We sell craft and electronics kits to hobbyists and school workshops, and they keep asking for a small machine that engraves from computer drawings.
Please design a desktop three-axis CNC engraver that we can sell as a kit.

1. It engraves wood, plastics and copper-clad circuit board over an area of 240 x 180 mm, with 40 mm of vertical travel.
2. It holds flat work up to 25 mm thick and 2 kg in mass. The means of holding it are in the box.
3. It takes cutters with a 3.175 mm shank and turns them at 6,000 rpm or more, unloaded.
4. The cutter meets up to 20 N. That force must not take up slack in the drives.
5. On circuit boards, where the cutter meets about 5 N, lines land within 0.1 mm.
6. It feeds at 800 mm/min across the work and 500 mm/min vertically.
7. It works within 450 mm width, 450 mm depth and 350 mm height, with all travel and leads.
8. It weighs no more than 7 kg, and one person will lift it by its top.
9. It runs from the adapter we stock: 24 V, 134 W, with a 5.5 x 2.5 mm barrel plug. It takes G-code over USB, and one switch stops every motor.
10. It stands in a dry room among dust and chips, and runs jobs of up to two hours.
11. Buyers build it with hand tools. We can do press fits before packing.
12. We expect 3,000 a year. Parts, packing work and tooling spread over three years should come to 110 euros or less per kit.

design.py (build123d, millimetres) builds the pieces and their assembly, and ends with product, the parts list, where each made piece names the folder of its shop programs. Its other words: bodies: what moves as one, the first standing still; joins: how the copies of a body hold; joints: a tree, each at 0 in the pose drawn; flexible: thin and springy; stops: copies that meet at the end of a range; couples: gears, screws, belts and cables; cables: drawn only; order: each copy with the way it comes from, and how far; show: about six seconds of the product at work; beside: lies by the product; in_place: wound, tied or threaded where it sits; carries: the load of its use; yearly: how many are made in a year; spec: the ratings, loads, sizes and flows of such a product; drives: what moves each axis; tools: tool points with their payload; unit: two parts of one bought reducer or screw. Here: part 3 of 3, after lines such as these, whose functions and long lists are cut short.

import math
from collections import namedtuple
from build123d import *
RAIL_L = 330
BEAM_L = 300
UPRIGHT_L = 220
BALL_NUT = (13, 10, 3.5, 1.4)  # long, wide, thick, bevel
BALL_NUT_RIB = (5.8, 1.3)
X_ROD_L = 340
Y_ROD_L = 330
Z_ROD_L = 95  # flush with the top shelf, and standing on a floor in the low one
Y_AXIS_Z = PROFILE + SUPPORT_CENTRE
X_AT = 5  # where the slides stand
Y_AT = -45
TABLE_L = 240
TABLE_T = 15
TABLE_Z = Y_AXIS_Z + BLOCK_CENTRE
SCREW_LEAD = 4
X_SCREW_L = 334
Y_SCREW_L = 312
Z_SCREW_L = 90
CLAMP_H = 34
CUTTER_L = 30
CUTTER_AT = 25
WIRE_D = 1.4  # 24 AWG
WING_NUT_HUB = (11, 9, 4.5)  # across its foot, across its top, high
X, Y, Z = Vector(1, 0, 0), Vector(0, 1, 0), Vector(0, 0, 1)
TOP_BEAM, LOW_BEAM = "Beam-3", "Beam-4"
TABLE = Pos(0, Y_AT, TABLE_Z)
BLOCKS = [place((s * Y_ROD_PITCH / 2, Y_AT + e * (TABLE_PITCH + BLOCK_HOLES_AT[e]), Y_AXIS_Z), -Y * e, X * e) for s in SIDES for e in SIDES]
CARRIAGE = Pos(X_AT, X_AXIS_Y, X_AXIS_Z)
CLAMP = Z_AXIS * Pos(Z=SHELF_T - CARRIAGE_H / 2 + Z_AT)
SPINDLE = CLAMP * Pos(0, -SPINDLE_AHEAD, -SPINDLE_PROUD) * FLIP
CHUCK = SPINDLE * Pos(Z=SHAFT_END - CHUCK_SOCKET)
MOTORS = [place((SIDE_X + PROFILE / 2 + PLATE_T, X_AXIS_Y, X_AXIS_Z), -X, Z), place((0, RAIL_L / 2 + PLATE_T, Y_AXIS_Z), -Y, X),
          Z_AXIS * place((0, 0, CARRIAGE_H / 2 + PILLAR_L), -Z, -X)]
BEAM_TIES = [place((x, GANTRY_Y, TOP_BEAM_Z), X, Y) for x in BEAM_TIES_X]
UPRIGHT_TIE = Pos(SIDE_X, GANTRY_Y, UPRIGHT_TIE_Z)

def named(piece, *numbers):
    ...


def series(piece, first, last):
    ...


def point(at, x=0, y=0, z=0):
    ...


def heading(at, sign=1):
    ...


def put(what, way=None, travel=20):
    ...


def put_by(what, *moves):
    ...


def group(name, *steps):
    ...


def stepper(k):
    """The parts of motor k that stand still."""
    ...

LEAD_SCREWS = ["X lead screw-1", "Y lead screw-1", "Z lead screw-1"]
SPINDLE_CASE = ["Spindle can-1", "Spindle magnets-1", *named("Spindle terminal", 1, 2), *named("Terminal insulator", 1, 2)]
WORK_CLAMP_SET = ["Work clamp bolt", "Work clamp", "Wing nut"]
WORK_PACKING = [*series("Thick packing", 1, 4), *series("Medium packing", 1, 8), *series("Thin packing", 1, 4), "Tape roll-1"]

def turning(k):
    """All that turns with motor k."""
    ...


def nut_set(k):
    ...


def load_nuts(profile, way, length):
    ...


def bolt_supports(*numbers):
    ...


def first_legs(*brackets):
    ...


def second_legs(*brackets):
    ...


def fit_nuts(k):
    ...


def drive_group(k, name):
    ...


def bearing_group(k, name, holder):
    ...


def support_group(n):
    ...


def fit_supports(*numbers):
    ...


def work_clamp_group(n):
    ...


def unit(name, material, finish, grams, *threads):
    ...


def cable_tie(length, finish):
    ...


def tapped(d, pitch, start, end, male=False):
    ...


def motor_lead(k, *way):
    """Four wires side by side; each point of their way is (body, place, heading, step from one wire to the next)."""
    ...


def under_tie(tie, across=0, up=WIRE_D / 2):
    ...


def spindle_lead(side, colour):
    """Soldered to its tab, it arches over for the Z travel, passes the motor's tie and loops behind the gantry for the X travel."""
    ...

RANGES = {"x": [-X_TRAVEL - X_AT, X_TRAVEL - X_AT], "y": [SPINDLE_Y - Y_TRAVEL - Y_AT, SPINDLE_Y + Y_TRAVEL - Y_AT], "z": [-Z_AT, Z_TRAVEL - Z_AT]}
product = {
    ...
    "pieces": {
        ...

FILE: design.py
        "Brace nut": unit("T-slot nut for profile 20, slot 6, M5, with sprung ball, steel", "mild steel", "zinc steel", 3, tapped(5, 0.8, (0, 0, BALL_NUT_RIB[1]), (0, 0, -BALL_NUT[2]))),
        "Table nut": unit("hammer nut for profile 30, slot 8, M6, steel", "mild steel", "zinc steel", 3.2, tapped(6, 1, (0, 0, 1.6), (0, 0, -4.2))),
        "Board spacer": unit("round spacer M5 x 5, bore 5.3, outside 10, nylon", "PA6", "white plastic", 0.3),
        "Frame screw": {"bought": "ISO4762 M5x10", "finish": "stainless steel"},
        "Plate screw": {"bought": "ISO4762 M5x8", "finish": "stainless steel"},
        "Board screw": {"bought": "ISO4762 M5x12", "finish": "stainless steel"},
        "Table screw": {"bought": "ISO4762 M6x14", "finish": "stainless steel"},
        "Support pinch screw": {"bought": "ISO4762 M4x16", "finish": "blackened steel"},
        "Pillow screw": {"bought": "ISO7045 M5x10", "finish": "stainless steel"},
        "Clamp screw": {"bought": "ISO7045 M4x25", "finish": "stainless steel"},
        "Motor screw": {"bought": "ISO7045 M3x6", "finish": "stainless steel"},
        "Pillar screw": {"bought": "ISO4762 M3x10", "finish": "stainless steel"},
        "Nut screw": {"bought": "TAPPING 2.9x9.5"},
        "Set screw": {"bought": "ISO4026 M4x5", "finish": "blackened steel"},
        "Clamp nut": {"bought": "ISO4032 M4"},
        "Bracket washer": {"bought": "ISO7089 M5"},
        "Table washer": {"bought": "ISO7089 M6"},
        "Frame washer": {"bought": "ISO7089 M5"},
        "Pillar washer": {"bought": "ISO7089 M3"},
        "Snap ring": {**unit("round wire snap ring DIN 7993 B16, in a bore 16, wire 1.6", "spring steel", "steel", 0.7), "flexible": True},
        "Beam tie": cable_tie(160, "natural white nylon"),
        "Upright tie": cable_tie(160, "natural white nylon"),
        "Motor tie": cable_tie(200, "black plastic"),
        "Work clamp bolt": {"bought": "ISO4017 M6x40"},
        "Wing nut": unit("wing nut, American form, M6, span 27, steel", "mild steel", "zinc steel", 4.4, tapped(6, 1, (0, 0, 0), (0, 0, WING_NUT_HUB[2]))),
        "Thick packing": unit("MDF slip 30 x 12 x 12, cut to size", "MDF", "#b08d62 plastic", 3.2),
        "Medium packing": unit("MDF slip 30 x 12 x 6, cut to size", "MDF", "#b08d62 plastic", 1.6),
        "Thin packing": unit("MDF slip 30 x 12 x 3, cut to size", "MDF", "#b08d62 plastic", 0.8),
        "Tape roll": unit("double-sided tape 25 mm x 5 m, carries 1 kg on 25 x 25 mm", "PP", "white plastic", 32),
    },
    "bodies": {
        "frame": ["Side rail-1"],
        "table": ["Table-1", *series("Table block", 1, 4), "Nut seat-1", *series("Table nut", 1, 10), *series("Table washer", 1, 10), *series("Table screw", 1, 10),
                  *series("Ball bush", 1, 4), *nut_set(2)],
        "carriage": ["Carriage-1", *series("Ball bush", 5, 8), *nut_set(1), *named("Z rod", 1, 2), *series("Pillar", 1, 4), *series("Pillar washer", 1, 8), *series("Pillar screw", 1, 4),
                     *stepper(3), "Motor plug-3", "Motor tie-1"],
        "clamp": ["Spindle clamp-1", *named("Z ball bush", 1, 2), *nut_set(3), "Clamp screw-1", "Clamp nut-1", *SPINDLE_CASE],
        "spindle": ["Spindle shaft-1", "Spindle armature-1", "Chuck body-1", "Collet-1", "Chuck nut-1", "Cutter-1", *named("Set screw", 13, 14)],
        "x screw": turning(1),
        "y screw": turning(2),
        "z screw": turning(3),
    },

    "joins": [
        *[[f"{'Y' if n < 4 else 'X'} rod-{n % 4 // 2 + 1}", f"Rod support-{n + 1}", "clamp"] for n in range(8)],
        *[[f"Ball bush-{n}", f"Table block-{n}" if n < 5 else "Carriage-1", "press"] for n in range(1, 9)],
        *[[name, "Spindle clamp-1", "press"] for name in named("Z ball bush", 1, 2)],
        *[[name, "Carriage-1", "press"] for name in named("Z rod", 1, 2)],
        *[[f"{part}-{k}", holder, how] for k, holder in ((1, "Screw holder-1"), (2, "Pillow block-1")) for part, how in (("Bearing outer ring", "press"), ("Snap ring", "snap"))],
        *[[name, TOP_BEAM, "tie"] for name in named("Beam tie", 1, 2)],
        ["Upright tie-1", "Upright-2", "tie"],
        ["Motor tie-1", "Stepper stator-3", "tie"],
        ["Spindle can-1", "Spindle clamp-1", "clamp"],
        ["Cutter-1", "Collet-1", "clamp"],
        *[[name, "Control board-1", "solder"] for name in [*series("Motor socket", 1, 3), "Spindle socket-1", *series("Driver socket", 1, 6)]],
        *[[f"Heat sink-{k}", f"Stepper driver-{k}", "glue"] for k in (1, 2, 3)],
        *[[f"Stepper driver-{(n + 1) // 2}", f"Driver socket-{n}", "press"] for n in range(1, 7)],
        *[[f"{plug}-{k}", f"{socket}-{k}", "press"] for plug, socket in (("Board plug", "Motor socket"), ("Motor plug", "Stepper socket")) for k in (1, 2, 3)],
        ["Spindle plug-1", "Spindle socket-1", "press"],
    ],
    "joints": [
        {"name": "x", "type": "slide", "on": "frame", "moves": "carriage", "at": point(CARRIAGE), "axis": [1, 0, 0], "range": RANGES["x"]},
        {"name": "y", "type": "slide", "on": "frame", "moves": "table", "at": [0, Y_AT, Y_AXIS_Z], "axis": [0, 1, 0], "range": RANGES["y"]},
        {"name": "z", "type": "slide", "on": "carriage", "moves": "clamp", "at": point(CLAMP, z=CLAMP_H / 2), "axis": [0, 0, 1], "range": RANGES["z"]},
        {"name": "spindle", "type": "hinge", "on": "clamp", "moves": "spindle", "at": point(SPINDLE), "axis": heading(SPINDLE)},
        *[{"name": f"{axis} screw", "type": "hinge", "on": on, "moves": f"{axis} screw", "at": point(motor), "axis": heading(motor, -1)}
          for axis, on, motor in zip("xyz", ("frame", "frame", "carriage"), MOTORS)],
    ],
    # From stop to stop the slides run 248, 182 and 46, round a work volume of 240 x 180 x 40 that is centred on the table. At a stop the motor skips steps.
    "stops": [{"joint": axis, "at": at, "between": pair} for axis, pairs in (
        ("x", (["Carriage-1", "Rod support-5"], ["Carriage-1", "Rod support-6"])),
        ("y", (["Table block-1", "Rod support-1"], ["Table block-2", "Rod support-2"])),
        ("z", (["Spindle clamp-1", "Carriage-1"], ["Spindle clamp-1", "Carriage-1"]))) for at, pair in zip(RANGES[axis], pairs)],
    "couples": [{"follows": f"{axis} screw", "drive": axis, "ratio": -360 / SCREW_LEAD, "between": [screw, nut], "unit": True}
                for k, (axis, screw) in enumerate(zip("xyz", LEAD_SCREWS), 1) for nut in named("Lead nut", 2 * k - 1, 2 * k)],
    # Thrust: 0.25 N m on a 4 mm lead at 30 % gives 118 N at standstill, and half of that running.
    "drives": [
        *[{"joint": axis, "by": [f"Stepper stator-{k}", f"Stepper rotor-{k}"], "rated": 59, "peak": 118, "speed": speed} for k, (axis, speed) in enumerate((("x", 16), ("y", 16), ("z", 10)), 1)],
        {"joint": "spindle", "by": ["Spindle can-1", "Spindle shaft-1"], "rated": 0.06, "peak": 0.15, "speed": 42000},
    ],
    "tools": [{"on": "Cutter-1", "at": point(CHUCK, z=CUTTER_AT + CUTTER_L), "payload_kg": 0}, {"on": "Table-1", "at": point(TABLE, z=TABLE_T), "payload_kg": 2}],
    # Supply: the external adapter gives 24 V, 5.6 A to the 8 A barrel jack J1; the slow 6.3 A fuse F1 and the 6 A switch SW1 feed all drives, so SW1 stops them all.
    # They take 3 A in a rated cut, and 5.6 A at most: 0.8 for the steppers and the logic, and 4.8 for the spindle's 0.15 N m. A laser is used in the spindle's place.
    # 24 V rail: three plug-in A4988 modules A1 to A3 (set to 1.3 A a phase; 2 W each at most, 50 K over the room with their heat sinks), and the spindle's MOSFET Q1 (10 A) with its freewheel diode.
    # At a start or a jam the shunt R6, its amplifier U7 and the comparator U5 chop Q1 at 4.8 A. The processor reads the same amplifier, and stops spindle and feed after 2 s over 3 A.
    # 12 V rail, 2 A: LM2596 converter, for the laser socket and the 5 V regulator. 5 V rail, 0.1 A: ATmega328P, CH340 and the drivers' logic.
    # X stepper: A1, socket J3, four wires. Y stepper: A2, J4, four wires. Z stepper: A3, J5, four wires. Spindle: Q1, J6, a red and a black wire.
    # There is no brake, encoder or sensor, and the board has no fan. The laser socket J7 and the limit, probe and hold inputs on J8 are spare; J2 takes the computer's USB lead.
    "cables": [
        *motor_lead(1, ("frame", (112, 172, 166), (1, 0.1, 0.2), Z * 1.5), ("frame", (188, 152, 183), (1, -1, 0.1), Z * 1.5)),
        *motor_lead(2, ("frame", (124, 156, 153), (1, 0, -0.4), -Y * 1.5), ("frame", (160, 134, 141), (0.5, -0.7, -0.8), (-X - Y * 0.5) * 1.3), ("frame", under_tie(UPRIGHT_TIE), -Z, -X * WIRE_D),
                    ("frame", (162, 135, 75), (-0.1, 0.4, -1), -X * 1.5), ("frame", (150, 178, 22), (-0.6, 1, -0.6), (X + Y) * -1.1), ("frame", (60, 204, 4), -X, -Y * 1.5),
                    ("frame", (2, 213, 40), Z, X * 1.5), ("frame", (0, 205, 77), -Y, X * 2.8)),
        *motor_lead(3, ("frame", (132, 160, 188), (0.3, 0, 1), X * 1.5), ("frame", (146, 136, 243), -Y, X * 1.5), *[("frame", under_tie(tie), -X, -Y * WIRE_D) for tie in BEAM_TIES],
                    ("frame", (20, 158, 246), (-1, 1, 0.1), (X + Y) * -1.1), ("frame", (-22, 186, 274), (-0.2, -0.1, 1), (X - Y) * 1.1), ("carriage", (X_AT, 125, 286), (0.1, -1, -0.1), X * 1.5)),
        spindle_lead(1, "red"),
        spindle_lead(-1, "black"),
    ],
    # Each motor comes straight in while its screw is turned through both nuts, with the sprung one held in.
    # The rods line up the blocks and supports: these are screwed down with the rods in them. The gantry is fitted out lying on its back, and then stood up.
    # The pinch screws go in loose, and are tightened once the feet are: a ball-end driver, tilted by 12 degrees, passes the support opposite.
    "order": [
        put("Beam-1"), load_nuts("Beam-1", X, BEAM_L), *first_legs(1, 2),
        group("rear member", put("Beam-2"), load_nuts("Beam-2", X, BEAM_L), *first_legs(3, 4)),
        *[group(f"rail {n}", put(f"Side rail-{n}"), load_nuts(f"Side rail-{n}", Y, RAIL_L)) for n in (1, 2)],
        put("@rail 1", -X), *second_legs(1), put("@rear member", X), *second_legs(3), put("@rail 2", X), *second_legs(2, 4),
        *[support_group(n) for n in range(1, 9)],
        *[group(f"block {n}", put(f"Table block-{n}"), put(f"Ball bush-{n}", heading(BLOCKS[n - 1]), 32)) for n in range(1, 5)],
        *[group(f"y guide {n}", put(f"Y rod-{n}"), put(f"@block {2 * n - 1}", -Y, Y_ROD_L / 2), put(f"@block {2 * n}", Y, 2 * Y_ROD_L / 3), *fit_supports(2 * n - 1, 2 * n)) for n in (1, 2)],
        put("@y guide 1", Z), put("@y guide 2", Z), *bolt_supports(1, 2, 3, 4),
        group("nut seat", put("Nut seat-1"), *fit_nuts(2)),
        group("table", put("Table-1"), put(series("Table nut", 1, 10), X, TABLE_L), put("@nut seat", -Z), put(named("Table washer", 9, 10), -Z), put(named("Table screw", 9, 10), -Z)),
        put("@table", Z, 40), put(series("Table washer", 1, 8), -Z, TABLE_Z + 10), put(series("Table screw", 1, 8), -Z, TABLE_Z + 10),
        drive_group(2, "y drive"), put("@y drive", Y, Y_SCREW_L + 20), put(named("Frame washer", 10, 11), Y), put(named("Plate screw", 3, 4), Y),
        bearing_group(2, "pillow block", "Pillow block-1"), put("@pillow block", -Y, 30), put(named("Frame washer", 6, 7), Z), put(named("Pillow screw", 1, 2), Z),
        group("clamp", put("Spindle clamp-1"), put(named("Z ball bush", 1, 2), Z, 35), *fit_nuts(3)),
        drive_group(3, "z drive"),
        group("chuck", put(["Chuck body-1", "Collet-1", "Chuck nut-1"]), put("Cutter-1", -Z)),
        group("carriage", put("Carriage-1"), put(named("Ball bush", 5, 6), -X, 32), put(named("Ball bush", 7, 8), X, 32), *fit_nuts(1),
              put("@clamp", -Y, 50), put(named("Z rod", 1, 2), Z, Z_ROD_L + 5), put(series("Pillar washer", 1, 4), Z), put("@z drive", Z, Z_SCREW_L + 20),
              *[put_by(named(part, *numbers), -Z * 18, X * s * 30) for part, numbers, s in
                (("Pillar washer", (5, 6), -1), ("Pillar washer", (7, 8), 1), ("Pillar screw", (1, 2), -1), ("Pillar screw", (3, 4), 1))],
              put([*SPINDLE_CASE, "Spindle shaft-1", "Spindle armature-1"], -Z, 110),
              put("Clamp nut-1", X), put("Clamp screw-1", -Y, 35), put("@chuck", -Z), put("Set screw-13", X, 8), put("Set screw-14", -X, 8),
              put(named("X rod", 1, 2), -X, X_ROD_L), *fit_supports(5, 6, 7, 8)),
        drive_group(1, "x drive"),
        group("low beam", put(LOW_BEAM), load_nuts(LOW_BEAM, X, BEAM_L), *first_legs(7, 8)),
        *[group(f"upright {n}", put(f"Upright-{n}"), load_nuts(f"Upright-{n}", Z, UPRIGHT_L), *first_legs(7 + 2 * n, 8 + 2 * n)) for n in (1, 2)],
        bearing_group(1, "screw holder", "Screw holder-1"),
        group("gantry", put(TOP_BEAM), load_nuts(TOP_BEAM, X, BEAM_L), *first_legs(5, 6),
              put("@upright 1", -X), *second_legs(5), put("@low beam", X), *second_legs(7), put("@upright 2", X), *second_legs(6, 8),
              put("@carriage", -Y, 40), *bolt_supports(5, 6, 7, 8),
              put("@x drive", X, X_SCREW_L + 20), put(named("Frame washer", 8, 9), X), put(named("Plate screw", 1, 2), X),
              put("@screw holder", -X, 30), put("Frame washer-5", -X), put("Frame screw-45", -X)),
        put("@gantry", Z, 40), *second_legs(9, 10, 11, 12),
        put(named("Brace", 1, 2), Z - Y), put(named("Frame washer", 1, 3), Z, 30), put(named("Frame screw", 41, 43), Z, 30),
        put(named("Frame washer", 2, 4), -Y, 30), put(named("Frame screw", 42, 44), -Y, 30),
        group("board", put("Control board-1"), put([*series("Motor socket", 1, 3), "Spindle socket-1", *series("Driver socket", 1, 6)], Y),
              put(series("Stepper driver", 1, 3), Y), put(series("Heat sink", 1, 3), Y)),
        put(series("Board spacer", 1, 4), Y), put("@board", Y), put(series("Board screw", 1, 4), Y),
        put([*series("Board plug", 1, 3), "Spindle plug-1", *named("Motor plug", 1, 3)], Y), put("Motor plug-2", Z),
        {**put([*named("Beam tie", 1, 2), "Upright tie-1", "Motor tie-1"]), "in_place": "tied"},
        *[step for n in range(1, 5) for step in (work_clamp_group(n), put(f"@work clamp {n}", Z, 40))],
        put(WORK_PACKING, Z, 40),
    ],
    # A work clamp's bolt head slides into a table slot from its end, and stops turning once it bears on the lips. The plate lies on the work and on packing that is level with it or just above.
    "beside": [*[name for piece in WORK_CLAMP_SET for name in series(piece, 1, 4)], *WORK_PACKING],
    "show": [
        {"move": {"z": 20, "x": -80, "y": 0}, "seconds": 1},
        {"move": {"z": -15, "spindle": 1440}, "seconds": 0.8},
        {"move": {"x": 70, "spindle": 3600}, "seconds": 1.4, "steady": True},
        {"move": {"y": 110, "spindle": 5400}, "seconds": 1.2, "steady": True},
        {"move": {"x": -80, "y": 0, "spindle": 7560}, "seconds": 1.4, "steady": True},
        {"move": {"z": 0, "x": 0, "spindle": 8640}, "seconds": 0.8},
    ],
    "spec": {"grams": 5900, "volts": 24, "watts": 134, "loads": [{"on": "Cutter-1", "newtons": 20, "way": [1, 0, 0], "at": point(CHUCK, z=CUTTER_AT + CUTTER_L - 5)}]},
    "carries": [{"on": ["Table-1"], "newtons": 20}],
}
